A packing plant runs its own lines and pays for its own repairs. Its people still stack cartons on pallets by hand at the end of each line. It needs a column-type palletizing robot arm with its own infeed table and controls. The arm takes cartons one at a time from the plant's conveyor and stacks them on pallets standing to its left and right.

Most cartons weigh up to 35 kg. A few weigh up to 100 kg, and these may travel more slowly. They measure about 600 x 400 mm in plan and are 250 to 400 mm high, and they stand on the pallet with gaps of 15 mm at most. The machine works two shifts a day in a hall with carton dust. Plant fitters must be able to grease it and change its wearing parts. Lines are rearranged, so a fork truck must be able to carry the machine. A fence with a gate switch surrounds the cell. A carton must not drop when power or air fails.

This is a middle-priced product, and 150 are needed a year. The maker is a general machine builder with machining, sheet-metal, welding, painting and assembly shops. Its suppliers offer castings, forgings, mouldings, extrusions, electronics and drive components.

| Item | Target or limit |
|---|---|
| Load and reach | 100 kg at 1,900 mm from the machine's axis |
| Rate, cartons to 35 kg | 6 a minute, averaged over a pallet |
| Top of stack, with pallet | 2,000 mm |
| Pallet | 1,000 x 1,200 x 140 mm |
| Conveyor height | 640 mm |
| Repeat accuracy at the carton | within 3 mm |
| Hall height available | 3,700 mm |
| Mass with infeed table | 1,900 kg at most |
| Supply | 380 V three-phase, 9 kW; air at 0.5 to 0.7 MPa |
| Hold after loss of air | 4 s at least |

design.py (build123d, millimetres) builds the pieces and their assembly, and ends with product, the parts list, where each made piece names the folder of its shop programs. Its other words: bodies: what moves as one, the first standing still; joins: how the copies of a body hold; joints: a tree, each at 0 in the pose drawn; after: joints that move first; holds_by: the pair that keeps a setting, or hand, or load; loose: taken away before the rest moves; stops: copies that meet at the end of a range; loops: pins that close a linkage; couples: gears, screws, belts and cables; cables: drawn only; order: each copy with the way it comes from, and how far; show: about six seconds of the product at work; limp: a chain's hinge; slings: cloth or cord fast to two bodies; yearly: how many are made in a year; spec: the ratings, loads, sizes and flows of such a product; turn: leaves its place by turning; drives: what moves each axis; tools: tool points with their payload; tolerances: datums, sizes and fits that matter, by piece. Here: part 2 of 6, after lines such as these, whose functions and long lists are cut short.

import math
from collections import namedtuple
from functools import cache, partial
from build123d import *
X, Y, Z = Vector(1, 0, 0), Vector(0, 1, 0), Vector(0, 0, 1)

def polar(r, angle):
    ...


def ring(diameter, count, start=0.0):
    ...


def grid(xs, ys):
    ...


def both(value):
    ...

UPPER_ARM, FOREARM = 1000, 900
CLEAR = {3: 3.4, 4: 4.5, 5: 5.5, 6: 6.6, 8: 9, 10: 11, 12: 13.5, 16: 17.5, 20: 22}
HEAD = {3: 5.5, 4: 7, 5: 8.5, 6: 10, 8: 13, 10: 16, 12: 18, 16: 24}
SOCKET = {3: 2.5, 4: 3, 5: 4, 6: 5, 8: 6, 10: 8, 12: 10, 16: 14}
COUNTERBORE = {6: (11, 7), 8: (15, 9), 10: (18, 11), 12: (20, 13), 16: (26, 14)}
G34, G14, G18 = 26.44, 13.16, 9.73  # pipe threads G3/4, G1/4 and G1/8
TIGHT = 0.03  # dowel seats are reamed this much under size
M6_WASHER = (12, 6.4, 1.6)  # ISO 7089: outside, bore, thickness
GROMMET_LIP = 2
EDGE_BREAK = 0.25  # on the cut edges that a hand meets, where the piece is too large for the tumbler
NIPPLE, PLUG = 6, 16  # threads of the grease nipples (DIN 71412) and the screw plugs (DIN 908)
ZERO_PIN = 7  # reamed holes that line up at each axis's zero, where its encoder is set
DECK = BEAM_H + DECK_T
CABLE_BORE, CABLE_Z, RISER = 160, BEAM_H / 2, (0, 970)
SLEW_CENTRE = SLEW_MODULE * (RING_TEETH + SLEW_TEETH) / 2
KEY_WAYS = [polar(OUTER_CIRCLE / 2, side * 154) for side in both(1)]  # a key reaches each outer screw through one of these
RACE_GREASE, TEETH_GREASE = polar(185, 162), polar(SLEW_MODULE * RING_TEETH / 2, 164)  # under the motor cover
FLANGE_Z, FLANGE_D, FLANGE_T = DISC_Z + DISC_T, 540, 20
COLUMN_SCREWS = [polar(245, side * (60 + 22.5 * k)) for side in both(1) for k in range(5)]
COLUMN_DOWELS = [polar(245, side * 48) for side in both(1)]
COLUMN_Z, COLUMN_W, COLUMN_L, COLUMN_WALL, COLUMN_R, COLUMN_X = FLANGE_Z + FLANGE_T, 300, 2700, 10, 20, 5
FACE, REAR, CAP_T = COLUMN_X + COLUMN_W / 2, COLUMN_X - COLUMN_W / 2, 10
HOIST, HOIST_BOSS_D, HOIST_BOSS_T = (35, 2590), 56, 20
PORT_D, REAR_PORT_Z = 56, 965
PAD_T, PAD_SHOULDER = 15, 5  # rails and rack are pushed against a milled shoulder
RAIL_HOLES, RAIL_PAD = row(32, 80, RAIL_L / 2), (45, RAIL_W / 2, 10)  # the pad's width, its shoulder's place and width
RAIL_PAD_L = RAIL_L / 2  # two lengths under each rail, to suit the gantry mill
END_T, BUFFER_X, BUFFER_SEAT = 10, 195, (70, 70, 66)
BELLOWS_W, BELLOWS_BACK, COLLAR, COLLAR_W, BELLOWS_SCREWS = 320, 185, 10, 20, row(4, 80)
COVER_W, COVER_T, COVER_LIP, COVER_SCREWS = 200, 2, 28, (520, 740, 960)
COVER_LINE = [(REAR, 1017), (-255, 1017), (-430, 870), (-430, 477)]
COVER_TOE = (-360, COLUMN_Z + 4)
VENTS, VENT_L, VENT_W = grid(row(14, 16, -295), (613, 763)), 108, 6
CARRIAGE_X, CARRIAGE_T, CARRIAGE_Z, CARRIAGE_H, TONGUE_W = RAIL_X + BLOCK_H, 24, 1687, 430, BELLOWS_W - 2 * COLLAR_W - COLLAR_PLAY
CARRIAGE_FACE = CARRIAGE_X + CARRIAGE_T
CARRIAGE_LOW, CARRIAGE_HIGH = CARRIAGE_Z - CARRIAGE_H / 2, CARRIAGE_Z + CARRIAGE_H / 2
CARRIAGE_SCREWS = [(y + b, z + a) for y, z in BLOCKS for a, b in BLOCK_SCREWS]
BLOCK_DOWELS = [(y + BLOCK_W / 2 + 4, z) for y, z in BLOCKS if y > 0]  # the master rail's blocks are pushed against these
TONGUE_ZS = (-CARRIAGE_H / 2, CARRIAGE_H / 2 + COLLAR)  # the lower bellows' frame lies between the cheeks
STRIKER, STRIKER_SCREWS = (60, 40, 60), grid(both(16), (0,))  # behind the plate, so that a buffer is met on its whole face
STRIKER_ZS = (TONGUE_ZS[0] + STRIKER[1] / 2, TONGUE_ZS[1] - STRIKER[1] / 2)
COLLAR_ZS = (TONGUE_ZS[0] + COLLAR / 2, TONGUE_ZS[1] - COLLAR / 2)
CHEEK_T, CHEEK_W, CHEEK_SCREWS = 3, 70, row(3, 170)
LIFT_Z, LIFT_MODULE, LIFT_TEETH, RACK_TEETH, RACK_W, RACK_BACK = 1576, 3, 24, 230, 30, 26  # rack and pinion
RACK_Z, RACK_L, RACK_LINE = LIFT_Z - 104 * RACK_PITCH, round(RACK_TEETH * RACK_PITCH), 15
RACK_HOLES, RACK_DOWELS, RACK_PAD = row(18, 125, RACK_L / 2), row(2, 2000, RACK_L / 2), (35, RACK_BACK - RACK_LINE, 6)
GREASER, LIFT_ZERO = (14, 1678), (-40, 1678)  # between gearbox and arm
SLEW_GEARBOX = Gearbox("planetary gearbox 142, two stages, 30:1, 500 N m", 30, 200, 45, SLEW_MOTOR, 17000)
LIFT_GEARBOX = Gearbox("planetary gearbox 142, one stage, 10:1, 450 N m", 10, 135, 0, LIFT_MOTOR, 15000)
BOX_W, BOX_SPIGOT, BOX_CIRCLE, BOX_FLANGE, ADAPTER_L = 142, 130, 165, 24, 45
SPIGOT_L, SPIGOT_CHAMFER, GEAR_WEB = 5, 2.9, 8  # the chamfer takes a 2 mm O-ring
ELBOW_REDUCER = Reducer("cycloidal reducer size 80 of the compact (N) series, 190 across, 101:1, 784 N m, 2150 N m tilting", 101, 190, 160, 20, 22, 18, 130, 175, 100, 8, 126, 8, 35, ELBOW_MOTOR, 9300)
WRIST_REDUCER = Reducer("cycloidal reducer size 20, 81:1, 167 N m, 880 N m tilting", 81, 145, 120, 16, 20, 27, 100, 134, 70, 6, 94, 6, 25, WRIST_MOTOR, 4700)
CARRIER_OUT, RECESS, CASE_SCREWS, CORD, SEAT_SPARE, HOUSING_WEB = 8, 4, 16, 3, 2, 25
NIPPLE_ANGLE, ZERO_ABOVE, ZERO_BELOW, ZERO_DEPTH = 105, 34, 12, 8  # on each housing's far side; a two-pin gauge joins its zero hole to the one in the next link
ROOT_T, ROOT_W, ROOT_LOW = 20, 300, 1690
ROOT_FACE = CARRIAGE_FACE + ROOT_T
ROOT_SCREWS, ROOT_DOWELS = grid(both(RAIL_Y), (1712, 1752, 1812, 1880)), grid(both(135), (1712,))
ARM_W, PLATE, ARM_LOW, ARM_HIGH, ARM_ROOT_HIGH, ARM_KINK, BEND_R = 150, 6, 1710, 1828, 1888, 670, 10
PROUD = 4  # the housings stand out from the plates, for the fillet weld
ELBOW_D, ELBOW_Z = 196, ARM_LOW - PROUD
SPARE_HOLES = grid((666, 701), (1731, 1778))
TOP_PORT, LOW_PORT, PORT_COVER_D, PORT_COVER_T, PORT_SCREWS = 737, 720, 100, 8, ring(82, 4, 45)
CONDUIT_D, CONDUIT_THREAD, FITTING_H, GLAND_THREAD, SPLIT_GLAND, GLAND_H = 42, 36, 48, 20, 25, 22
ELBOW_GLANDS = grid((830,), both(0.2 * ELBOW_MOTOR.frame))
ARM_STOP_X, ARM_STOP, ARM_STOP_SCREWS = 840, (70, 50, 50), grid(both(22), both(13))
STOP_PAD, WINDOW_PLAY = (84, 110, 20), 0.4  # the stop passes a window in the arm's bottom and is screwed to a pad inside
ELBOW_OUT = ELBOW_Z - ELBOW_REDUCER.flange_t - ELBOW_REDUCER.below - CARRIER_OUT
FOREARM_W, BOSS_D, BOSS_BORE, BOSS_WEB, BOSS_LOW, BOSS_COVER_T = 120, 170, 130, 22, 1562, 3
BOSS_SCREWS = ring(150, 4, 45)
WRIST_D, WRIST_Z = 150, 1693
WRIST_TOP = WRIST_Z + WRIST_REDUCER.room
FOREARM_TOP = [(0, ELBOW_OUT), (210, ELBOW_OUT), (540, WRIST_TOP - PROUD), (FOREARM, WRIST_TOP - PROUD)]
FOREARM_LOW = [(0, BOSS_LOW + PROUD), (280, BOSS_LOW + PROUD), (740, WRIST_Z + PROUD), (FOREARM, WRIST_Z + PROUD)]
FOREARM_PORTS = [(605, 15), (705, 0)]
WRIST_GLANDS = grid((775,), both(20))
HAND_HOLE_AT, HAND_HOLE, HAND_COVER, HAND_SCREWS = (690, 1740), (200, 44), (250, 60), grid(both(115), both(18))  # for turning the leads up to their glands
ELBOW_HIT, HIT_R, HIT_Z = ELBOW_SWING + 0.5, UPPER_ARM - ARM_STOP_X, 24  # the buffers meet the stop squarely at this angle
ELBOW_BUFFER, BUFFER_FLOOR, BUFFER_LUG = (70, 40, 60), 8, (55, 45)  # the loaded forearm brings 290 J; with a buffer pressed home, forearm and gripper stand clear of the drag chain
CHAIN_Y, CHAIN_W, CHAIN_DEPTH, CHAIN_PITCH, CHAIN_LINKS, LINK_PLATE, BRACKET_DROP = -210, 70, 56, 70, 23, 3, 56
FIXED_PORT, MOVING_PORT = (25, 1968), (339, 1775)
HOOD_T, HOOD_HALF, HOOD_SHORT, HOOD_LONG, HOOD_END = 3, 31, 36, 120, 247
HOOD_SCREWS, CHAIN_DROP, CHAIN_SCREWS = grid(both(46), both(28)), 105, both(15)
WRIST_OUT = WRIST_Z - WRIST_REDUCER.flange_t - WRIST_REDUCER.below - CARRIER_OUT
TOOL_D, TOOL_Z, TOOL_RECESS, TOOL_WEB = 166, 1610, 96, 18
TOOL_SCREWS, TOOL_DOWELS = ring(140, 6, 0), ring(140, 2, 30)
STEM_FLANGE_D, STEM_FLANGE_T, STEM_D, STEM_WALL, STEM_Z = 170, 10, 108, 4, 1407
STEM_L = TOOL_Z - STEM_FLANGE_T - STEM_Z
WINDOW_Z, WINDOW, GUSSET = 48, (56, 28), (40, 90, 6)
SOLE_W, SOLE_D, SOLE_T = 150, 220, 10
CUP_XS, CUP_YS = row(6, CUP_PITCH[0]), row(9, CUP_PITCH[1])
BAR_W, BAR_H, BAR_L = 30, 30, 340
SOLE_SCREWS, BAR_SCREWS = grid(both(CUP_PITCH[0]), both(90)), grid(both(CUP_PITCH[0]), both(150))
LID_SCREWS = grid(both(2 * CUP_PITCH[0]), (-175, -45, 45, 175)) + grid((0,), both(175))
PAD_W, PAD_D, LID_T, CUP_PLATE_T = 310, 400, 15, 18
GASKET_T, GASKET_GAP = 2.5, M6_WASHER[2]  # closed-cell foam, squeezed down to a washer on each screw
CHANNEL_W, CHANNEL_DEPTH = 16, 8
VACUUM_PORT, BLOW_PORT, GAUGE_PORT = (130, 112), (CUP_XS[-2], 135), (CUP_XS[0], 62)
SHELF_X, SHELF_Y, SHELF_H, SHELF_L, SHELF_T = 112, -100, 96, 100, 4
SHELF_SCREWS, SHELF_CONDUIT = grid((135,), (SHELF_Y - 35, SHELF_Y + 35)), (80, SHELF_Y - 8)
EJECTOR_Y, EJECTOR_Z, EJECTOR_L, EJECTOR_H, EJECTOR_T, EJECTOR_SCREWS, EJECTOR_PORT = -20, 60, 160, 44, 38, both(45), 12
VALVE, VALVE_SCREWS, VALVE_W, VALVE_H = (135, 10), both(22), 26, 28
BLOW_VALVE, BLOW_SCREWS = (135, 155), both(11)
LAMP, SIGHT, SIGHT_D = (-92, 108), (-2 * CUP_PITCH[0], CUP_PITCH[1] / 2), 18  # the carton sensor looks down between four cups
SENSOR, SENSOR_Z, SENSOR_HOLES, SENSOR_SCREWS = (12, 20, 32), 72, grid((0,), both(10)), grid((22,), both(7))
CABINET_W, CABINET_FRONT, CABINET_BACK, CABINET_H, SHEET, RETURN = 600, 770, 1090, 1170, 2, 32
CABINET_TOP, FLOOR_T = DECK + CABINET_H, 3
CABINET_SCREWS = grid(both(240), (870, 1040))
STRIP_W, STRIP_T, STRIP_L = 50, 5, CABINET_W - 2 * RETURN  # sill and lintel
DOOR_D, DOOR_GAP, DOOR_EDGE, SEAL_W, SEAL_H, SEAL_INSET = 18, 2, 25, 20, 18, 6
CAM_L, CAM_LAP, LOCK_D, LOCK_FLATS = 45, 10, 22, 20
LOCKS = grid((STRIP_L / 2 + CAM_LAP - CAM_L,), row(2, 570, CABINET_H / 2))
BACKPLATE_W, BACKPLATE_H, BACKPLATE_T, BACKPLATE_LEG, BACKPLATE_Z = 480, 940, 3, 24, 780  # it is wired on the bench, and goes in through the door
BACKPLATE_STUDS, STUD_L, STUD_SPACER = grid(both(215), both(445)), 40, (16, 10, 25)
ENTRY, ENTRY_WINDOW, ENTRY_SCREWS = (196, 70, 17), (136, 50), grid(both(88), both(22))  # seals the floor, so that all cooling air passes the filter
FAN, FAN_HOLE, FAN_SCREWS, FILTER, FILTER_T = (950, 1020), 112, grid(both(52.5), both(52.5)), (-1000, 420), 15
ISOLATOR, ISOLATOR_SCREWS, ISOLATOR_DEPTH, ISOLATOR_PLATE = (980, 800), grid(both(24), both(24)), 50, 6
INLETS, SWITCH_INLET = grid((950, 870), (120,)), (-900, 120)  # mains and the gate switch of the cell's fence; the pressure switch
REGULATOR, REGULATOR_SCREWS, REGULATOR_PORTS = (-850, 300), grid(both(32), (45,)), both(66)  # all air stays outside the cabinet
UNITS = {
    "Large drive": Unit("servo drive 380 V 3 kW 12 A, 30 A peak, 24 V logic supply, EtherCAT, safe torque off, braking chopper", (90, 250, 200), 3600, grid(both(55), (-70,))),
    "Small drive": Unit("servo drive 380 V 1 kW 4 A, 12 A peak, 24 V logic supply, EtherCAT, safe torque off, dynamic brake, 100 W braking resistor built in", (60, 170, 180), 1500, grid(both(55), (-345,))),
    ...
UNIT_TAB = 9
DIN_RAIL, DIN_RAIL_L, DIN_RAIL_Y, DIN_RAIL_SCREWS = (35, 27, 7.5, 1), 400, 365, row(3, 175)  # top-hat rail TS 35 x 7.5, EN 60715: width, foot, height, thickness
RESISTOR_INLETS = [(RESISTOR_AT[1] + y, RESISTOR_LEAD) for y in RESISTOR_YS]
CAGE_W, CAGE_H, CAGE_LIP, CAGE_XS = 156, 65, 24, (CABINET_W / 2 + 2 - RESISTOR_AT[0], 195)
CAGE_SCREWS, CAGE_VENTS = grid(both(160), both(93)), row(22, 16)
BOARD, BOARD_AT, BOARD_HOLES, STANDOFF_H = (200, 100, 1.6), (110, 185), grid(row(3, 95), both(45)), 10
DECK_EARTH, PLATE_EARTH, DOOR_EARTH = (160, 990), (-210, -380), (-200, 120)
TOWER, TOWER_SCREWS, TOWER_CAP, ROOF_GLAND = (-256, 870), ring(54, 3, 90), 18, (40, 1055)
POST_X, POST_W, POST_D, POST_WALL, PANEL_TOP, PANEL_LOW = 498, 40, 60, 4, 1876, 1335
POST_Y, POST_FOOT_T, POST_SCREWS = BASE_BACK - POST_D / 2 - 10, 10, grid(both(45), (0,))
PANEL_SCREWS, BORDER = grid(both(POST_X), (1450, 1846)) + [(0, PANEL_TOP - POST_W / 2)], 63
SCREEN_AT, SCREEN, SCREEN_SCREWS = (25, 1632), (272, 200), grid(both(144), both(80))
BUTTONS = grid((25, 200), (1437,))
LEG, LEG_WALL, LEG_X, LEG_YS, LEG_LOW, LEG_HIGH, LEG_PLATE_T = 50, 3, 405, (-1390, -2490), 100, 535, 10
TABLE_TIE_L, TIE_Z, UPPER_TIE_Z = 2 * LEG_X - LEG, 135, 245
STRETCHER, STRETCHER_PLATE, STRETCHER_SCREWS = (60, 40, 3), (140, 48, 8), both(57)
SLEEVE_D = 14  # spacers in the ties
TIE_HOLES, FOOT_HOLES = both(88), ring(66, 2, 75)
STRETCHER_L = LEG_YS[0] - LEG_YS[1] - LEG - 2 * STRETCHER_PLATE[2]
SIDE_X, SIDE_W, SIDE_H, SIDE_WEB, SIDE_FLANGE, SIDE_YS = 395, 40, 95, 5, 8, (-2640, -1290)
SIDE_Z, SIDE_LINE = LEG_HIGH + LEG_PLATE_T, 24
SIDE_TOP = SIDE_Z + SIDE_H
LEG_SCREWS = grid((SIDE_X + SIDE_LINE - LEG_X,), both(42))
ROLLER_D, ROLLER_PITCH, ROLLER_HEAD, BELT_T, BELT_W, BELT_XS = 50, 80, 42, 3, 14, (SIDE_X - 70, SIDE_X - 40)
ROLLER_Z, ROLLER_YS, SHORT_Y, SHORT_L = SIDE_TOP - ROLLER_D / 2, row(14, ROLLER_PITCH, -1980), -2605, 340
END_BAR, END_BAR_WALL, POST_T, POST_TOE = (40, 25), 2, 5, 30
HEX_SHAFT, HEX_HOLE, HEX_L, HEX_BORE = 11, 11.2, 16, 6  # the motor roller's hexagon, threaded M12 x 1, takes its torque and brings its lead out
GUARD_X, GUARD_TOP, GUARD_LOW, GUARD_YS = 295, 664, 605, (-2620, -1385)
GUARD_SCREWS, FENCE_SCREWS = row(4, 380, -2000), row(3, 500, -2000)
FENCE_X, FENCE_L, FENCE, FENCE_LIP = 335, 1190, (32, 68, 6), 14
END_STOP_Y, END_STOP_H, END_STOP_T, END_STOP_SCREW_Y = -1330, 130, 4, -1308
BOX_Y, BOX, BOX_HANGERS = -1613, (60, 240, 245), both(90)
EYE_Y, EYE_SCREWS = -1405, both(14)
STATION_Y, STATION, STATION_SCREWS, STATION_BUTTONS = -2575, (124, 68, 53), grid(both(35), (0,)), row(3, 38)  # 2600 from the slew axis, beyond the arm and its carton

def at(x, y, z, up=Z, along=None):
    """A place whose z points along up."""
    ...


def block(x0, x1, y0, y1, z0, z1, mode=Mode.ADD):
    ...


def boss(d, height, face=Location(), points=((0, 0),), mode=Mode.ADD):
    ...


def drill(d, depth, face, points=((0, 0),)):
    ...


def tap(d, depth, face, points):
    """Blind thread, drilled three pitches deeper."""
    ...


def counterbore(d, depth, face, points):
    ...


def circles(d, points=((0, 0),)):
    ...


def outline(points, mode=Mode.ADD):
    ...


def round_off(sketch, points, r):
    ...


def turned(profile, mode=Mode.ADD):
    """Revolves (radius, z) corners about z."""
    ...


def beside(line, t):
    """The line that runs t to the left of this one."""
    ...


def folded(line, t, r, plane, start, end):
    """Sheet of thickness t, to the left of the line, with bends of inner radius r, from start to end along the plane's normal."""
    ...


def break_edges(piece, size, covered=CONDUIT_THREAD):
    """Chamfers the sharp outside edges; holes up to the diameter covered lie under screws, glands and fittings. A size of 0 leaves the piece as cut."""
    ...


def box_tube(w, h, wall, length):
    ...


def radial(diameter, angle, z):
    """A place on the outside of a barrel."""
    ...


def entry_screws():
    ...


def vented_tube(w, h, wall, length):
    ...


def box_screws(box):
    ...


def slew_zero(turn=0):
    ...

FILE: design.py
# ---- Column
def make_column_flange(edge=EDGE_BREAK):
    with BuildPart() as flange:
        with BuildSketch():
            Circle(FLANGE_D / 2)
            with Locations((-SLEW_CENTRE, 0)):
                RectangleRounded(BOX_W + 14, BOX_W + 14, 12, SLEW_GEARBOX.turn, mode=Mode.SUBTRACT)
            circles(CABLE_BORE)
            circles(CLEAR[16], COLUMN_SCREWS)
            circles(12, COLUMN_DOWELS)
            circles(PLUG, KEY_WAYS)
            circles(NIPPLE, [RACE_GREASE, TEETH_GREASE])
            circles(ZERO_PIN + 2, slew_zero())
        extrude(amount=FLANGE_T)
        break_edges(flange, edge)
    return flange.part


def make_column_tube():
    half = COLUMN_W / 2
    with BuildPart() as tube:
        box_tube(COLUMN_W, COLUMN_W, COLUMN_WALL, COLUMN_L)
        port = at(FIXED_PORT[0] - COLUMN_X, -half, FIXED_PORT[1] - COLUMN_Z, -Y)
        drill(PORT_D, COLUMN_WALL, port)
        drill(6, COLUMN_WALL, port, HOOD_SCREWS)
        for side in both(1):
            drill(HOIST_BOSS_D, COLUMN_WALL, at(HOIST[0] - COLUMN_X, side * half, HOIST[1] - COLUMN_Z, Y * side))
        rear = at(-half, 0, -COLUMN_Z, -X, -Y)
        drill(PORT_D, COLUMN_WALL, rear, [(0, REAR_PORT_Z)])
        drill(6, COLUMN_WALL, rear, grid(both(COVER_W / 2 + COVER_LIP - 11), COVER_SCREWS))
        drill(ZERO_PIN, COLUMN_WALL, at(half, 0, -COLUMN_Z, X), [LIFT_ZERO])
    return tube.part


def make_hoist_boss():
    """Welded into the column's wall, flush with its inside."""
    with BuildPart() as plug:
        boss(HOIST_BOSS_D, HOIST_BOSS_T)
        drill(16, HOIST_BOSS_T, at(0, 0, HOIST_BOSS_T))
    return plug.part


def make_column_cap(edge=EDGE_BREAK):
    with BuildPart() as cap:
        with BuildSketch():
            RectangleRounded(COLUMN_W, COLUMN_W, COLUMN_R)
        extrude(amount=CAP_T)
        break_edges(cap, edge)
    return cap.part


def pad(width, edge, shoulder, length, holes, dowels=()):
    with BuildPart() as bar:
        block(0, length, edge + shoulder - width, edge, 0, PAD_T)
        block(0, length, edge, edge + shoulder, 0, PAD_T + PAD_SHOULDER)
        drill(8, PAD_T, at(0, 0, PAD_T), grid(holes, (0,)))
        if dowels:
            drill(8 - TIGHT, PAD_T, at(0, 0, PAD_T), grid(dowels, (0,)))
    return bar.part


def make_rail_pad():
    return pad(*RAIL_PAD, RAIL_PAD_L, [x for x in RAIL_HOLES if x < RAIL_PAD_L])


def make_rack_pad():
    return pad(*RACK_PAD, RACK_L, RACK_HOLES, RACK_DOWELS)


def make_end_plate():
    """Takes the fixed end of a bellows."""
    with BuildPart() as plate:
        with BuildSketch():
            Rectangle(CARRIAGE_FACE - FACE, TONGUE_W, align=(Align.MIN, Align.CENTER))
        extrude(amount=END_T)
        tap(5, 12, at(CARRIAGE_FACE - FACE, 0, END_T / 2, X), grid(BELLOWS_SCREWS, (0,)))
    return plate.part


def make_buffer_seat():
    depth, width, height = BUFFER_SEAT
    with BuildPart() as seat:
        block(0, depth, *both(width / 2), 0, height)
        tap(12, 20, at(0, 0, height), [(BUFFER_X - FACE, 0)])
    return seat.part


def cover_side(side, edge):
    half = COVER_W / 2
    with BuildPart() as panel:
        folded([(-500, side * half), (REAR, side * half), (REAR, side * (half + COVER_LIP))], side * COVER_T, COVER_T, Plane.XY, COVER_TOE[1], COVER_LINE[0][1])
        with BuildSketch(Plane.XZ):
            outline([*COVER_LINE, COVER_TOE, (REAR, COVER_TOE[1])])
            with Locations(*VENTS):
                SlotOverall(VENT_L, VENT_W, rotation=90, mode=Mode.SUBTRACT)
        extrude(amount=COVER_W, both=True, mode=Mode.INTERSECT)
        drill(CLEAR[6], COVER_T, at(REAR - COVER_T, 0, 0, -X, -Y), grid((-side * (half + COVER_LIP - 11),), COVER_SCREWS))
        break_edges(panel, edge)
    return panel.part


def make_cover_side_near(edge=EDGE_BREAK):
    return cover_side(-1, edge)


def make_cover_side_far(edge=EDGE_BREAK):
    return cover_side(1, edge)


def make_cover_back():
    with BuildPart() as back:
        folded(COVER_LINE, COVER_T, COVER_T, Plane.XZ, *both(COVER_W / 2))
    return back.part


# ---- Carriage
def make_carriage_plate():
    face, drive = at(0, 0, CARRIAGE_T), LIFT_Z - CARRIAGE_Z
    lowered = lambda points: [(y, z - CARRIAGE_Z) for y, z in points]
    with BuildPart() as plate:
        with BuildSketch():
            with Locations((0, sum(TONGUE_ZS) / 2)):
                Rectangle(BELLOWS_W, CARRIAGE_H - COLLAR)
                Rectangle(TONGUE_W, CARRIAGE_H + COLLAR)
            circles(BOX_SPIGOT, [(0, drive)])
            circles(10, [(x, y + drive) for x, y in box_screws(LIFT_GEARBOX)])
            circles(12, [(x, z) for x, _ in STRIKER_SCREWS for z in STRIKER_ZS] + lowered(ROOT_SCREWS))
            circles(10 - TIGHT, lowered(ROOT_DOWELS))
            circles(8 - TIGHT, BLOCK_DOWELS)
            circles(NIPPLE, lowered([GREASER]))
            circles(ZERO_PIN, lowered([LIFT_ZERO]))
            circles(5, grid(BELLOWS_SCREWS, COLLAR_ZS))
        extrude(amount=CARRIAGE_T)
        counterbore(8, CARRIAGE_T, face, CARRIAGE_SCREWS)
        for side in both(1):
            tap(5, 12, at(side * BELLOWS_W / 2, 0, CARRIAGE_T / 2, X * side), grid(CHEEK_SCREWS, (0,)))
    return plate.part


def stop_block(size, screw, points):
    length, width, height = size
    with BuildPart() as stop:
        block(*both(length / 2), *both(width / 2), 0, height)
        counterbore(screw, height, at(0, 0, height), points)
    return stop.part


def make_lift_striker():
    return stop_block(STRIKER, 12, STRIKER_SCREWS)


def make_carriage_cheek(edge=EDGE_BREAK):
    with BuildPart() as cheek:
        with BuildSketch():
            with Locations((-CHEEK_W / 2, 0)):
                RectangleRounded(CHEEK_W, CARRIAGE_H, 2)
            circles(CLEAR[5], grid((-CARRIAGE_T / 2,), CHEEK_SCREWS))
        extrude(amount=CHEEK_T)
        break_edges(cheek, edge)
    return cheek.part


def make_hood_plate():
    with BuildPart() as plate:
        with BuildSketch():
            RectangleRounded(112, 80, 4)
            circles(PORT_D + 2 * GROMMET_LIP + 1)
            circles(CLEAR[6], HOOD_SCREWS)
        extrude(amount=HOOD_T)
    return plate.part


def hood(wall, side):
    """Leads the cables from a wall into the drag chain, which is screwed to its long web."""
    length = HOOD_END - wall - HOOD_T
    with BuildPart() as duct:
        folded([(side * HOOD_HALF, -HOOD_LONG), (side * HOOD_HALF, HOOD_HALF + 2), (-side * HOOD_HALF, HOOD_HALF + 2), (-side * HOOD_HALF, -HOOD_SHORT + 10)], -side * HOOD_T, HOOD_T, Plane.XY, 0, length)
        block(*both(50), -HOOD_SHORT, -HOOD_LONG, 0, length - CHAIN_W - 4, Mode.SUBTRACT)
        drill(CLEAR[6], HOOD_T, at(side * (HOOD_HALF + HOOD_T), -CHAIN_DROP, -CHAIN_Y - wall - HOOD_T, X * side), grid((0,), CHAIN_SCREWS))
    return duct.part


def make_fixed_hood():
    return hood(COLUMN_W / 2, -1)


def make_moving_hood():
    return hood(ARM_W / 2, 1)


def make_hood_end():
    edge = HOOD_HALF + HOOD_T
    with BuildPart() as end:
        with BuildSketch() as plan:
            outline([(edge, edge + 2), (-edge, edge + 2), (-edge, -HOOD_SHORT + 10), (edge - 8, -HOOD_LONG), (edge, -HOOD_LONG)])
            round_off(plan, grid(both(edge), (edge + 2,)), 2 * HOOD_T)
        extrude(amount=HOOD_T)
    return end.part


# ---- Upper arm
ARM_TOP = [(ROOT_FACE + 1, ARM_ROOT_HIGH), (ARM_KINK, ARM_HIGH), (UPPER_ARM, ARM_HIGH)]


def chord(diameter, half_width):
    return math.sqrt(diameter**2 / 4 - half_width**2)


def make_arm_root(edge=EDGE_BREAK):
    with BuildPart() as plate:
        with BuildSketch():
            with Locations((0, (CARRIAGE_HIGH - ROOT_LOW) / 2)):
                RectangleRounded(ROOT_W, CARRIAGE_HIGH - ROOT_LOW, 5)
            circles(CLEAR[12], [(y, z - ROOT_LOW) for y, z in ROOT_SCREWS])
            circles(10, [(y, z - ROOT_LOW) for y, z in ROOT_DOWELS])
        extrude(amount=ROOT_T)
        break_edges(plate, edge)
    return plate.part


def arm_side(inlet):
    under, end = beside(ARM_TOP, -PLATE), UPPER_ARM - chord(ELBOW_D, ARM_W / 2 - PLATE)
    with BuildPart() as side:
        with BuildSketch():
            outline([(ROOT_FACE, ARM_LOW + PLATE), (end, ARM_LOW + PLATE), (end, ARM_HIGH - PLATE), under[1], (ROOT_FACE, under[0][1])])
            circles(6, SPARE_HOLES)
            if inlet:
                circles(PORT_D, [MOVING_PORT])
                circles(6, [(MOVING_PORT[0] + x, MOVING_PORT[1] + z) for x, z in HOOD_SCREWS])
        extrude(amount=PLATE)
    return side.part


def make_arm_side_near():
    return arm_side(True)


def make_arm_side_far():
    return arm_side(False)


def make_arm_top(edge=EDGE_BREAK):
    with BuildPart() as top:
        folded(ARM_TOP, -PLATE, BEND_R, Plane.XZ, *both(ARM_W / 2))
        drill(ELBOW_D, PLATE, at(UPPER_ARM, 0, ARM_HIGH))
        port = at(TOP_PORT, 0, ARM_HIGH)
        drill(PORT_D, PLATE, port)
        drill(5, PLATE, port, PORT_SCREWS)
        drill(SPLIT_GLAND, PLATE, at(0, 0, ARM_HIGH), ELBOW_GLANDS)
        break_edges(top, edge)
    return top.part


def make_arm_bottom(edge=EDGE_BREAK):
    with BuildPart() as bottom:
        with BuildSketch():
            outline([(ROOT_FACE, -ARM_W / 2), (UPPER_ARM, -ARM_W / 2), (UPPER_ARM, ARM_W / 2), (ROOT_FACE, ARM_W / 2)])
            circles(ELBOW_D, [(UPPER_ARM, 0)])
            circles(PORT_D, [(LOW_PORT, 0)])
            circles(5, [(LOW_PORT + x, y) for x, y in PORT_SCREWS])
            with Locations((ARM_STOP_X, 0)):
                Rectangle(ARM_STOP[0] + WINDOW_PLAY, ARM_STOP[1] + WINDOW_PLAY, mode=Mode.SUBTRACT)
        extrude(amount=PLATE)
        break_edges(bottom, edge)
    return bottom.part


def make_stop_pad():
    with BuildPart() as pad:
        with BuildSketch():
            RectangleRounded(*STOP_PAD[:2], 5)
            circles(10, ARM_STOP_SCREWS)
        extrude(amount=STOP_PAD[2])
    return pad.part


def housing_profile(reducer, diameter, stock=0.0):
    """The reducer's pilot goes in from below, the motor's spigot from above. stock stays on both seats and faces until the arm is welded."""
    outer, seat, spigot, h = diameter / 2, reducer.pilot / 2, reducer.motor.spigot / 2, reducer.room
    depth, web, lead, seal = reducer.above + SEAT_SPARE, h - HOUSING_WEB, 1 + stock, SPIGOT_CHAMFER + stock
    return [(seat - stock, lead), (seat + lead, -stock), (outer - lead, -stock), (outer, 1), (outer, h - 1), (outer - lead, h + stock), (spigot + seal, h + stock), (spigot - stock, h - seal),
            (spigot - stock, web), (seat - 2, web), (seat - 2, depth), (seat - stock, depth)]


def nipple_seat(reducer, diameter):
    return radial(diameter, NIPPLE_ANGLE, reducer.room / 2)


def housing(reducer, diameter):
    """The reducer's grease room: filled at the nipple, drained at the plug in the carrier."""
    motor = reducer.motor
    with BuildPart() as barrel:
        turned(housing_profile(reducer, diameter))
        tap(reducer.screw, reducer.screw_l - reducer.flange_t + 4, at(0, 0, 0, -Z), ring(reducer.circle, CASE_SCREWS))
        tap(motor.screw, 2 * motor.screw - 1, at(0, 0, reducer.room), ring(motor.circle, 4, 45))
        drill(NIPPLE, (diameter - reducer.pilot) / 2 + 5, nipple_seat(reducer, diameter))
        drill(ZERO_PIN, ZERO_DEPTH, radial(diameter, 90, ZERO_ABOVE))
    return barrel.part


def make_elbow_housing():
    return housing(ELBOW_REDUCER, ELBOW_D)


def make_port_cover():
    with BuildPart() as cover:
        with BuildSketch():
            Circle(PORT_COVER_D / 2)
            circles(CONDUIT_THREAD)
            circles(CLEAR[5], PORT_SCREWS)
        extrude(amount=PORT_COVER_T)
    return cover.part


def make_elbow_stop():
    return stop_block(ARM_STOP, 10, ARM_STOP_SCREWS)


# ---- Forearm
def hub_dowel(reducer):
    """Between two of the carrier's screws."""
    return [polar(reducer.hub_circle / 2, 180 / reducer.hub_count)]


def boss_profile(stock=0.0):
    """stock stays in the carrier's seat until the forearm is welded."""
    outer, pilot, bore, floor = BOSS_D / 2, ELBOW_REDUCER.carrier / 2, BOSS_BORE / 2, ELBOW_OUT - BOSS_LOW
    top = floor + RECESS
    return [(bore, 1), (bore + 1, 0), (outer - 1, 0), (outer, 1), (outer, top - 1), (outer - 1, top), (pilot + 1, top), (pilot - stock, top - 1 - stock), (pilot - stock, floor + stock), (22, floor + stock),
            (22, floor - BOSS_WEB), (bore, floor - BOSS_WEB)]


def make_forearm_boss():
    with BuildPart() as hub:
        turned(boss_profile())
        drill(CLEAR[10], BOSS_WEB, at(0, 0, ELBOW_OUT - BOSS_LOW), ring(ELBOW_REDUCER.hub_circle, ELBOW_REDUCER.hub_count))
        drill(8 - TIGHT, BOSS_WEB, at(0, 0, ELBOW_OUT - BOSS_LOW), hub_dowel(ELBOW_REDUCER))
        drill(ZERO_PIN, ZERO_DEPTH, radial(BOSS_D, 90, ELBOW_OUT - BOSS_LOW - ZERO_BELOW))
        tap(5, 12, at(0, 0, 0, -Z), BOSS_SCREWS)
    return hub.part


def make_boss_cover():
    with BuildPart() as cover:
        with BuildSketch():
            Circle(BOSS_D / 2 - 1)
            circles(CLEAR[5], BOSS_SCREWS)
        extrude(amount=BOSS_COVER_T)
    return cover.part


def forearm_side(hand_hole):
    top, low, inner = beside(FOREARM_TOP, -PLATE), beside(FOREARM_LOW, PLATE), FOREARM_W / 2 - PLATE
    start, end = chord(BOSS_D, inner), FOREARM - chord(WRIST_D, inner)
    with BuildPart() as side:
        with BuildSketch() as plan:
            outline([(start, low[0][1]), low[1], low[2], (end, low[3][1]), (end, top[3][1]), top[2], top[1], (start, top[0][1])])
            round_off(plan, [low[1], top[2]], BEND_R)
            round_off(plan, [low[2], top[1]], BEND_R + PLATE)
            if hand_hole:
                with Locations(HAND_HOLE_AT):
                    SlotOverall(*HAND_HOLE, mode=Mode.SUBTRACT)
                    circles(4, HAND_SCREWS)
        extrude(amount=PLATE)
    return side.part


def make_forearm_side():
    return forearm_side(False)


def make_forearm_side_far():
    return forearm_side(True)


def make_hand_cover():
    with BuildPart() as cover:
        with BuildSketch():
            RectangleRounded(*HAND_COVER, 8)
            circles(CLEAR[4], HAND_SCREWS)
        extrude(amount=SHEET)
    return cover.part


def forearm_flange(line, t):
    folded(line, t, BEND_R, Plane.XZ, *both(FOREARM_W / 2))
    drill(BOSS_D, 400, at(0, 0, WRIST_TOP))
    drill(WRIST_D, 400, at(FOREARM, 0, WRIST_TOP))


def make_forearm_top(edge=EDGE_BREAK):
    with BuildPart() as top:
        forearm_flange(FOREARM_TOP, -PLATE)
        drill(CONDUIT_THREAD, PLATE, at(0, 0, WRIST_TOP - PROUD), FOREARM_PORTS)
        drill(SPLIT_GLAND, PLATE, at(0, 0, WRIST_TOP - PROUD), WRIST_GLANDS)
        break_edges(top, edge)
    return top.part


def make_forearm_bottom(edge=EDGE_BREAK):
    with BuildPart() as bottom:
        forearm_flange(FOREARM_LOW, PLATE)
        break_edges(bottom, edge)
    return bottom.part


def buffer_seats():
    return [Rot(0, 0, -side * ELBOW_HIT) * at(-HIT_R, side * (ARM_STOP[1] / 2 + ELBOW_BUFFER[2]), HIT_Z, -Y * side) for side in both(1)]


def make_buffer_lug():
    (length, height), middle = BUFFER_LUG, buffer_seats()[1].position
    half = [(middle.X + x, middle.Y + x * math.tan(math.radians(180 - ELBOW_HIT))) for x in both(length / 2)]
    with BuildPart() as lug:
        with BuildSketch():
            outline(half + [(x, -y) for x, y in half[::-1]])
        extrude(amount=height)
        for seat in buffer_seats():
            tap(8, 14, seat, [(0, 0)])
    return lug.part


def make_wrist_housing():
    return housing(WRIST_REDUCER, WRIST_D)


# ---- Tool flange and gripper
def tool_profile():
    outer, pilot, recess, floor = TOOL_D / 2, WRIST_REDUCER.carrier / 2, TOOL_RECESS / 2, WRIST_OUT - TOOL_Z
    top = floor + RECESS
    return [(recess, 1), (recess + 1, 0), (outer - 1, 0), (outer, 1), (outer, top - 1), (outer - 1, top), (pilot + 1, top), (pilot, top - 1), (pilot, floor), (22, floor), (22, floor - TOOL_WEB), (recess, floor - TOOL_WEB)]


def make_tool_flange():
    with BuildPart() as flange:
        turned(tool_profile())
        drill(CLEAR[10], TOOL_WEB, at(0, 0, WRIST_OUT - TOOL_Z), ring(WRIST_REDUCER.hub_circle, WRIST_REDUCER.hub_count))
        tap(10, 18, at(0, 0, 0, -Z), TOOL_SCREWS)
        drill(8 - TIGHT, WRIST_OUT + RECESS - TOOL_Z, at(0, 0, WRIST_OUT + RECESS - TOOL_Z), TOOL_DOWELS)
        drill(8 - TIGHT, TOOL_WEB, at(0, 0, WRIST_OUT - TOOL_Z), hub_dowel(WRIST_REDUCER))
        drill(ZERO_PIN, ZERO_DEPTH, radial(TOOL_D, 90, WRIST_OUT - TOOL_Z - ZERO_BELOW))
    return flange.part


def make_stem_flange():
    with BuildPart() as flange:
        with BuildSketch():
            Circle(STEM_FLANGE_D / 2)
            circles(STEM_D - 20)
            circles(CLEAR[10], TOOL_SCREWS)
            circles(8, TOOL_DOWELS)
        extrude(amount=STEM_FLANGE_T)
    return flange.part


def make_stem_tube():
    with BuildPart() as tube:
        boss(STEM_D, STEM_L)
        drill(STEM_D - 2 * STEM_WALL, STEM_L, at(0, 0, STEM_L))
        with BuildSketch(Plane.YZ):
            with Locations((0, WINDOW_Z)):
                SlotOverall(*WINDOW, rotation=90)
        extrude(amount=-STEM_D, mode=Mode.SUBTRACT)
    return tube.part


def make_stem_gusset():
    width, height, t = GUSSET
    with BuildPart() as gusset:
        with BuildSketch():
            outline([(8, 0), (width, 0), (width, t), (t, height), (0, height), (0, 8)])
        extrude(amount=t)
    return gusset.part


def make_stem_sole():
    with BuildPart() as sole:
        with BuildSketch():
            RectangleRounded(SOLE_W, SOLE_D, 8)
            circles(STEM_D - 20)
            circles(CLEAR[8], SOLE_SCREWS)
            circles(14, TOOL_SCREWS)  # lets the driver through to the stem screws
        extrude(amount=SOLE_T)
    return sole.part


def make_gripper_bar():
    with BuildPart() as bar:
        block(*both(BAR_W / 2), *both(BAR_L / 2), 0, BAR_H)
        tap(8, 20, at(0, 0, BAR_H), grid((0,), both(SOLE_SCREWS[1][1])))
        drill(CLEAR[6], BAR_H, at(0, 0, BAR_H), grid((0,), both(BAR_SCREWS[1][1])))
    return bar.part


def valve_screws():
    return [(x, y + offset) for (x, y), offsets in ((VALVE, VALVE_SCREWS), (BLOW_VALVE, BLOW_SCREWS)) for offset in offsets]


def sensor_screws():
    return [(SIGHT[0] - SENSOR[0] / 2 - x, SIGHT[1] + y) for x, y in SENSOR_SCREWS]


def make_gripper_lid(edge=EDGE_BREAK):
    top = at(0, 0, LID_T)
    with BuildPart() as lid:
        with BuildSketch():
            RectangleRounded(PAD_W, PAD_D, 5)
            circles(CLEAR[6], LID_SCREWS + BAR_SCREWS)
            circles(G34, [VACUUM_PORT])
            circles(G14, [BLOW_PORT])
            circles(SIGHT_D, [SIGHT])
            circles(G18, [GAUGE_PORT])
        extrude(amount=LID_T)
        tap(5, 10, top, SHELF_SCREWS + [LAMP])
        tap(4, 10, top, valve_screws() + sensor_screws())
        break_edges(lid, edge)
    return lid.part


def make_gripper_gasket():
    with BuildPart() as gasket:
        with BuildSketch():
            RectangleRounded(PAD_W, PAD_D, 5)
            circles(M6_WASHER[0] + 0.5, LID_SCREWS + BAR_SCREWS)
            circles(SIGHT_D, [SIGHT])
            circles(G34, [VACUUM_PORT])
            for a, b in channels():
                SlotCenterPoint((Vector(a) + Vector(b)) / 2, b, CHANNEL_W, mode=Mode.SUBTRACT)
        extrude(amount=GASKET_T)
    return gasket.part


def channels():
    """Ends of the vacuum channels: one over each row of cups, and one across, under the vacuum port."""
    return [((x, CUP_YS[0]), (x, CUP_YS[-1])) for x in CUP_XS] + [((CUP_XS[0], VACUUM_PORT[1]), (CUP_XS[-1], VACUUM_PORT[1]))]


def make_cup_plate(edge=EDGE_BREAK):
    with BuildPart() as plate:
        with BuildSketch():
            RectangleRounded(PAD_W, PAD_D, 5)
            circles(G14, grid(CUP_XS, CUP_YS))
            circles(SIGHT_D, [SIGHT])
        extrude(amount=CUP_PLATE_T)
        break_edges(plate, edge)
        with BuildSketch(Plane.XY.offset(CUP_PLATE_T)):
            for a, b in channels():
                SlotCenterPoint((Vector(a) + Vector(b)) / 2, b, CHANNEL_W)
        extrude(amount=-CHANNEL_DEPTH, mode=Mode.SUBTRACT)
        tap(6, 12, at(0, 0, CUP_PLATE_T), LID_SCREWS + BAR_SCREWS)
    return plate.part


def make_valve_shelf():
    with BuildPart() as shelf:
        folded([(PAD_W / 2 - 6, 0), (SHELF_X, 0), (SHELF_X, SHELF_H), (48, SHELF_H)], -SHELF_T, SHELF_T, Plane.XZ, -SHELF_Y - SHELF_L / 2, -SHELF_Y + SHELF_L / 2)
        with BuildSketch(Plane.YZ.offset(SHELF_X)):  # the wing that carries the ejector
            with Locations((EJECTOR_Y, EJECTOR_Z)):
                RectangleRounded(2 * EJECTOR_SCREWS[1] + 20, 30, 6)
        extrude(amount=SHELF_T)
        drill(CLEAR[5], SHELF_T, at(0, 0, SHELF_T), SHELF_SCREWS)
        drill(CONDUIT_THREAD + 0.5, SHELF_T, at(*SHELF_CONDUIT, SHELF_H + SHELF_T))
        drill(4, SHELF_T, at(SHELF_X + SHELF_T, EJECTOR_Y, EJECTOR_Z, X), grid(EJECTOR_SCREWS, (0,)))
    return shelf.part


def make_sensor_bracket():
    with BuildPart() as bracket:
        folded([(32, 0), (0, 0), (0, 100)], -SHEET, SHEET, Plane.XZ, *both(14))
        drill(CLEAR[4], SHEET, at(0, 0, SHEET), SENSOR_SCREWS)
        with BuildSketch(Plane.YZ):
            with Locations((0, SENSOR_Z)):
                SlotOverall(38, CLEAR[4], rotation=90)
            with Locations((0, 32)):
                Circle(6.25)
        extrude(amount=SHEET, mode=Mode.SUBTRACT)
    return bracket.part


# ---- Cabinet and operator panel
def cabinet_walls(z=0):
    """The right wall for the electrics, the left one for the air."""
    return at(CABINET_W / 2, 0, z, X), at(-CABINET_W / 2, 0, z, -X, -Y)

def make_cabinet_shell():
    half, (right, left) = CABINET_W / 2, cabinet_walls()
    with BuildPart() as shell:
        folded([(RETURN - half, CABINET_BACK), (-half, CABINET_BACK), (-half, CABINET_FRONT), (half, CABINET_FRONT), (half, CABINET_BACK), (half - RETURN, CABINET_BACK)], SHEET, SHEET, Plane.XY, FLOOR_T, CABINET_H - SHEET)
        for vent in (right * Pos(*FAN), left * Pos(*FILTER)):
            drill(FAN_HOLE, SHEET, vent)
            drill(CLEAR[4], SHEET, vent, FAN_SCREWS)
        drill(12.5, SHEET, right, [ISOLATOR])
        drill(CLEAR[4], SHEET, right * Pos(*ISOLATOR), ISOLATOR_SCREWS)
        drill(GLAND_THREAD + 0.5, SHEET, right, INLETS + RESISTOR_INLETS)
        drill(GLAND_THREAD + 0.5, SHEET, left, [SWITCH_INLET])
        drill(CLEAR[5], SHEET, left * Pos(*REGULATOR), REGULATOR_SCREWS)
    return shell.part


def cabinet_plan():
    with Locations((0, (CABINET_FRONT + CABINET_BACK) / 2)):
        RectangleRounded(CABINET_W, CABINET_BACK - CABINET_FRONT, 2 * SHEET)


def make_cabinet_floor():
    with BuildPart() as floor:
        with BuildSketch():
            cabinet_plan()
            with Locations(RISER):
                RectangleRounded(*ENTRY_WINDOW, 5, mode=Mode.SUBTRACT)
            circles(CLEAR[5], entry_screws())
            circles(CLEAR[10], CABINET_SCREWS)
            circles(30, [DECK_EARTH])
        extrude(amount=FLOOR_T)
    return floor.part


def make_cabinet_roof(edge=EDGE_BREAK):
    with BuildPart() as roof:
        with BuildSketch():
            cabinet_plan()
            circles(GLAND_THREAD + 0.5, [ROOF_GLAND])
            circles(14, [TOWER])
            circles(CLEAR[4], [(TOWER[0] + x, TOWER[1] + y) for x, y in TOWER_SCREWS])
        extrude(amount=SHEET)
        break_edges(roof, edge)
    return roof.part


def make_door_strip():
    """Sill and lintel, welded between the returns of the cabinet's shell; the door's seal bears on them."""
    with BuildPart() as strip:
        block(*both(STRIP_L / 2), -STRIP_T, 0, 0, STRIP_W)
    return strip.part


def door_face(z=0):
    return at(0, CABINET_BACK + DOOR_D, z, Y, -X)


def make_cabinet_door(edge=EDGE_BREAK):
    half, near, far = CABINET_W / 2, CABINET_BACK + DOOR_GAP, CABINET_BACK + DOOR_D
    with BuildPart() as door:
        folded([(half, near), (half, far), (-half, far), (-half, near)], SHEET, SHEET, Plane.XY, DOOR_EDGE, CABINET_H - DOOR_EDGE)
        drill(CLEAR[6], SHEET, door_face(), [DOOR_EARTH])
        with BuildSketch(Plane(door_face())):  # the usual cut-out for quarter-turn locks
            with Locations(*LOCKS):
                Circle(LOCK_D / 2 + 0.25)
                Rectangle(2 * LOCK_D, LOCK_FLATS + 0.2, mode=Mode.INTERSECT)
        extrude(amount=-SHEET, mode=Mode.SUBTRACT)
        break_edges(door, edge)
    return door.part


def unit_screws():
    return [(x, y + side * (unit.size[1] / 2 + UNIT_TAB)) for unit in UNITS.values() for x, y in unit.spots for side in both(1)]


def board_screws():
    return [(BOARD_AT[0] + x, BOARD_AT[1] + y) for x, y in BOARD_HOLES]


def make_backplate():
    half = BACKPLATE_W / 2
    with BuildPart() as plate:
        folded([(-half, -BACKPLATE_LEG), (-half, 0), (half, 0), (half, -BACKPLATE_LEG)], -BACKPLATE_T, BACKPLATE_T, Plane.XZ, *both(BACKPLATE_H / 2))
        drill(CLEAR[8], BACKPLATE_T, Location(), BACKPLATE_STUDS)
        drill(5, BACKPLATE_T, Location(), unit_screws() + grid(DIN_RAIL_SCREWS, (DIN_RAIL_Y,)))
        drill(3, BACKPLATE_T, Location(), board_screws())
        drill(6, BACKPLATE_T, Location(), [PLATE_EARTH])
    return plate.part


def make_resistor_cage(edge=EDGE_BREAK):
    half = CAGE_W / 2
    with BuildPart() as cage:
        folded([(-half - CAGE_LIP, 0), (-half, 0), (-half, CAGE_H), (half, CAGE_H), (half, 0), (half + CAGE_LIP, 0)], SHEET, SHEET, Plane.YZ, *CAGE_XS)
        with BuildSketch(Plane.XY.offset(CAGE_H)):
            with Locations(*grid(CAGE_VENTS, (0,))):
                SlotOverall(VENT_L, VENT_W, rotation=90)
        extrude(amount=SHEET, mode=Mode.SUBTRACT)
        with BuildSketch(Plane.XZ):
            with Locations(*grid(CAGE_VENTS, (CAGE_H / 2,))):
                SlotOverall(CAGE_H - 25, VENT_W, rotation=90)
        extrude(amount=CAGE_W, both=True, mode=Mode.SUBTRACT)
        drill(CLEAR[5], SHEET, at(0, 0, SHEET), CAGE_SCREWS)
        break_edges(cage, edge)
    return cage.part


def make_cage_end():
    with BuildPart() as end:
        with BuildSketch() as plan:
            Rectangle(CAGE_W + 2 * SHEET, CAGE_H + SHEET, align=(Align.CENTER, Align.MIN))
            fillet(plan.vertices().group_by(Axis.Y)[-1], 2 * SHEET)
        extrude(amount=SHEET)
    return end.part


def make_relay_board():
    with BuildPart() as board:
        with BuildSketch():
            Rectangle(*BOARD[:2])
            circles(3.2, BOARD_HOLES)
        extrude(amount=BOARD[2])
    return board.part


def make_panel_post(edge=EDGE_BREAK):
    low = DECK + POST_FOOT_T
    with BuildPart() as post:
        box_tube(POST_W, POST_D, POST_WALL, PANEL_TOP - low)
        for side in both(1):
            drill(4, POST_WALL, at(0, side * POST_D / 2, 0, Y * side), [(0, side * (low - z)) for _, z in PANEL_SCREWS[:2]])
        break_edges(post, edge)
    return post.part


def make_post_foot():
    with BuildPart() as foot:
        with BuildSketch():
            RectangleRounded(124, POST_D + 16, 5)
            circles(CLEAR[10], POST_SCREWS)
        extrude(amount=POST_FOOT_T)
    return foot.part


def make_panel_rail():
    length = 2 * POST_X - POST_W
    with BuildPart() as rail:
        box_tube(POST_D, POST_W, POST_WALL, length)
        drill(4, POST_D, at(POST_D / 2, 0, length / 2, X))
    return rail.part


def make_panel_border(edge=EDGE_BREAK):
    half, low = POST_X + 10, PANEL_LOW + POST_W
    with BuildPart() as border:
        with BuildSketch():
            outline([(-half, low), (BORDER - half, low), (BORDER - half, PANEL_TOP - BORDER), (half - BORDER, PANEL_TOP - BORDER), (half - BORDER, low), (half, low), (half, PANEL_TOP), (-half, PANEL_TOP)])
            circles(CLEAR[4], PANEL_SCREWS)
        extrude(amount=SHEET)
        break_edges(border, edge)
    return border.part


def make_panel_sheet(edge=EDGE_BREAK):
    with BuildPart() as sheet:
        with BuildSketch():
            with Locations((0, (PANEL_LOW + PANEL_TOP) / 2)):
                RectangleRounded(2 * POST_X + 20, PANEL_TOP - PANEL_LOW, 3)
            with Locations(SCREEN_AT):
                RectangleRounded(SCREEN[0] + 2, SCREEN[1] + 2, 2, mode=Mode.SUBTRACT)
            circles(CLEAR[4], [(SCREEN_AT[0] + x, SCREEN_AT[1] + z) for x, z in SCREEN_SCREWS])
            circles(22.5, BUTTONS)  # IEC 60947-5-1 mounting holes
            circles(CLEAR[4], PANEL_SCREWS)
        extrude(amount=SHEET)
        break_edges(sheet, edge)
    return sheet.part


# ---- Infeed table
def make_table_leg():
    with BuildPart() as leg:
        box_tube(LEG, LEG, LEG_WALL, LEG_HIGH - LEG_LOW)
    return leg.part


def make_leg_sole():
    with BuildPart() as sole:
        with BuildSketch():
            RectangleRounded(LEG, LEG, 2 * LEG_WALL)
            circles(16)
        extrude(amount=LEG_PLATE_T)
    return sole.part


def make_leg_head():
    with BuildPart() as head:
        with BuildSketch():
            RectangleRounded(LEG + 10, 110, 4)
            circles(CLEAR[6], LEG_SCREWS)
        extrude(amount=LEG_PLATE_T)
    return head.part


def make_table_tie(edge=EDGE_BREAK):
    with BuildPart() as tie:
        box_tube(LEG, LEG, LEG_WALL, TABLE_TIE_L)
        drill(CLEAR[8], LEG, at(LEG / 2, 0, TABLE_TIE_L / 2, X), grid((0,), STRETCHER_SCREWS))
        drill(SLEEVE_D + 0.2, LEG_WALL, at(LEG / 2, 0, TABLE_TIE_L / 2, X), grid((0,), STRETCHER_SCREWS))
        drill(CLEAR[6], LEG, at(LEG / 2, 0, TABLE_TIE_L / 2, X), grid((0,), TIE_HOLES))
        drill(CLEAR[10], LEG, at(0, LEG / 2, TABLE_TIE_L / 2, Y))
        drill(COUNTERBORE[10][0], LEG_WALL, at(0, LEG / 2, TABLE_TIE_L / 2, Y))
        break_edges(tie, edge)
    return tie.part


def make_stretcher():
    return vented_tube(*STRETCHER, STRETCHER_L)


def make_stretcher_plate():
    with BuildPart() as plate:
        with BuildSketch():
            RectangleRounded(*STRETCHER_PLATE[:2], 3)
            circles(8, grid(STRETCHER_SCREWS, (0,)))
        extrude(amount=STRETCHER_PLATE[2])
    return plate.part


def side_section(side):
    return [(side * x, z) for x, z in [(0, 0), (SIDE_W, 0), (SIDE_W, SIDE_FLANGE), (SIDE_WEB, SIDE_FLANGE), (SIDE_WEB, SIDE_H - SIDE_FLANGE), (SIDE_W, SIDE_H - SIDE_FLANGE), (SIDE_W, SIDE_H), (0, SIDE_H)]]


CAP_SCREWS = grid((SIDE_W / 2,), (SIDE_FLANGE / 2, SIDE_H - SIDE_FLANGE / 2))


def side_rail(side, edge):
    below = [y + offset for y in LEG_YS for _, offset in LEG_SCREWS] + [SHORT_Y] + ([BOX_Y + y for y in BOX_HANGERS] if side < 0 else [])
    above = [END_STOP_SCREW_Y] + ([EYE_Y + y for y in EYE_SCREWS] if side < 0 else GUARD_SCREWS)
    with BuildPart() as rail:
        with BuildSketch(Plane.XZ.offset(-SIDE_YS[1])):
            outline(side_section(side))
        extrude(amount=SIDE_YS[1] - SIDE_YS[0])
        drill(CLEAR[8], SIDE_WEB, at(max(side, 0) * SIDE_WEB, 0, ROLLER_Z - SIDE_Z, X), grid(ROLLER_YS if side > 0 else [SHORT_Y, *ROLLER_YS[:-1]], (0,)))
        if side > 0:
            drill(CLEAR[5], SIDE_WEB, at(SIDE_WEB, STATION_Y, SIDE_H / 2, X), STATION_SCREWS)
        else:
            with BuildSketch(Plane.YZ):
                with Locations((ROLLER_YS[-1], ROLLER_Z - SIDE_Z)):
                    RegularPolygon(HEX_HOLE / 2, 6, major_radius=False)
            extrude(amount=-SIDE_WEB, mode=Mode.SUBTRACT)
        drill(6, SIDE_FLANGE, at(side * SIDE_LINE, 0, SIDE_FLANGE), grid((0,), below))
        drill(5, SIDE_FLANGE, at(side * SIDE_LINE, 0, SIDE_H), grid((0,), above))
        tap(4, 10, at(0, SIDE_YS[0], 0, -Y), [(side * x, z) for x, z in CAP_SCREWS])
        break_edges(rail, edge)
    return rail.part


def make_side_rail_left(edge=EDGE_BREAK):
    return side_rail(-1, edge)


def make_side_rail_right(edge=EDGE_BREAK):
    return side_rail(1, edge)


def make_rail_cap():
    with BuildPart() as cap:
        with BuildSketch():
            with Locations((SIDE_W / 2, SIDE_H / 2)):
                RectangleRounded(SIDE_W, SIDE_H + 4, 2)
            circles(CLEAR[4], CAP_SCREWS)
        extrude(amount=SHEET)
    return cap.part


def make_end_bar(edge=EDGE_BREAK):
    half = SIDE_X + SIDE_W
    with BuildPart() as bar:
        box_tube(*END_BAR, END_BAR_WALL, 2 * half)
        for d, side in ((CLEAR[6], 1), (11, -1)):  # the screw's head passes the lower wall
            drill(d, END_BAR_WALL, at(0, side * END_BAR[1] / 2, half, Y * side), grid((0,), both(SIDE_X + SIDE_LINE)))
        break_edges(bar, edge)
    return bar.part


def make_roller_post():
    with BuildPart() as post:
        folded([(POST_TOE, 0), (0, 0), (0, SIDE_H - 10)], -POST_T, POST_T, Plane.XZ, *both(END_BAR[0] / 2 - 4))
        fillet(post.edges().filter_by(Axis.X).group_by(Axis.Z)[-1], 6)
        drill(CLEAR[8], POST_T, at(POST_T, 0, ROLLER_Z - SIDE_Z, X))
    return post.part


def make_belt_guard(edge=EDGE_BREAK):
    with BuildPart() as guard:
        folded([(GUARD_X, GUARD_LOW), (GUARD_X, GUARD_TOP - SHEET), (SIDE_X, GUARD_TOP - SHEET), (SIDE_X, SIDE_TOP), (SIDE_X + SIDE_W, SIDE_TOP)], SHEET, SHEET, Plane.XZ, -GUARD_YS[1], -GUARD_YS[0])
        with BuildSketch(Plane.YZ.offset(GUARD_X)):
            with Locations(*grid(ROLLER_YS, (ROLLER_Z - 20,))):
                SlotCenterToCenter(40, ROLLER_D + 6, rotation=90)
        extrude(amount=-SHEET, mode=Mode.SUBTRACT)
        drill(CLEAR[5], SHEET, at(SIDE_X + SIDE_LINE, 0, SIDE_TOP + SHEET), grid((0,), GUARD_SCREWS))
        drill(CLEAR[5], SHEET, at(FENCE_X + 20, 0, GUARD_TOP), grid((0,), FENCE_SCREWS))
        break_edges(guard, edge)
    return guard.part


def make_guard_end():
    with BuildPart() as end:
        with BuildSketch() as plan:
            outline([(GUARD_X - SHEET, GUARD_LOW), (SIDE_X - 1, GUARD_LOW), (SIDE_X - 1, GUARD_TOP), (GUARD_X - SHEET, GUARD_TOP)])
            round_off(plan, [(GUARD_X - SHEET, GUARD_TOP)], 2 * SHEET)
        extrude(amount=SHEET)
    return end.part


def fence_section():
    width, height, t = FENCE
    return [(0, 0), (width, 0), (width, t), (t, t), (t, height - t), (FENCE_LIP, height - t), (FENCE_LIP, height), (0, height)]


def make_fence():
    with BuildPart() as fence:
        with BuildSketch(Plane.XZ):
            outline(fence_section())
        extrude(amount=FENCE_L / 2, both=True)
        drill(CLEAR[5], FENCE[2], at(20, -FENCE_SCREWS[1], FENCE[2]), grid((0,), FENCE_SCREWS))
    return fence.part


def make_end_stop(edge=EDGE_BREAK):
    half = SIDE_X + SIDE_W
    with BuildPart() as stop:
        folded([(SIDE_YS[1] - END_STOP_Y, 0), (0, 0), (0, END_STOP_H)], -END_STOP_T, END_STOP_T, Plane.YZ, *both(half))
        fillet(stop.edges().filter_by(Axis.Y).group_by(Axis.Z)[-1], 15)
        drill(CLEAR[5], END_STOP_T, at(0, END_STOP_SCREW_Y - END_STOP_Y, END_STOP_T), grid(both(SIDE_X + SIDE_LINE), (0,)))
        break_edges(stop, edge)
    return stop.part


# ---- Bought parts: screws and small fittings
def hexagon(across, z0, z1, mode=Mode.ADD):
    with BuildSketch(Plane.XY.offset(z0)) as flats:
        RegularPolygon(across / 2, 6, major_radius=False)
    extrude(flats.sketch, z1 - z0, mode=mode)


@cache
def make_screw(standard, d, length):
    r, tip = HEAD[d] / 2, [(d / 2, 0.6 - length), (d / 2 - 0.6, -length), (0, -length)]
    heads = {
        "ISO4762": [(0, d), (r - 0.09 * d, d), (r, 0.9 * d), (r, 0), (d / 2, 0)],
        "ISO7380": [(0, 0.55 * d), (0.4 * d, 0.55 * d), (0.78 * d, 0.25 * d), (0.88 * d, 0.08 * d), (0.88 * d, 0), (d / 2, 0)],
        "ISO10642": [(0, 0), (1.12 * d, 0), (d / 2, -0.62 * d)],
    }
    top = heads[standard][0][1]
    with BuildPart() as screw:
        turned(heads[standard] + tip)
        hexagon(SOCKET[d] if standard == "ISO4762" else 0.6 * d, top - 0.4 * d, top, Mode.SUBTRACT)
    return screw.part


def make_set_screw(d, length):
    with BuildPart() as screw:
        turned([(0, 0), (d / 2, 0), (d / 2, 0.6 - length), (d / 2 - 0.6, -length), (0, -length)])
        hexagon(d / 2, -d / 2, 0, Mode.SUBTRACT)
    return screw.part


def make_dowel(d, length):
    with BuildPart() as pin:
        turned([(0, 0), (d / 2 - 1, 0), (d / 2, 1), (d / 2, length - 1), (d / 2 - 1, length), (0, length)])
    return pin.part
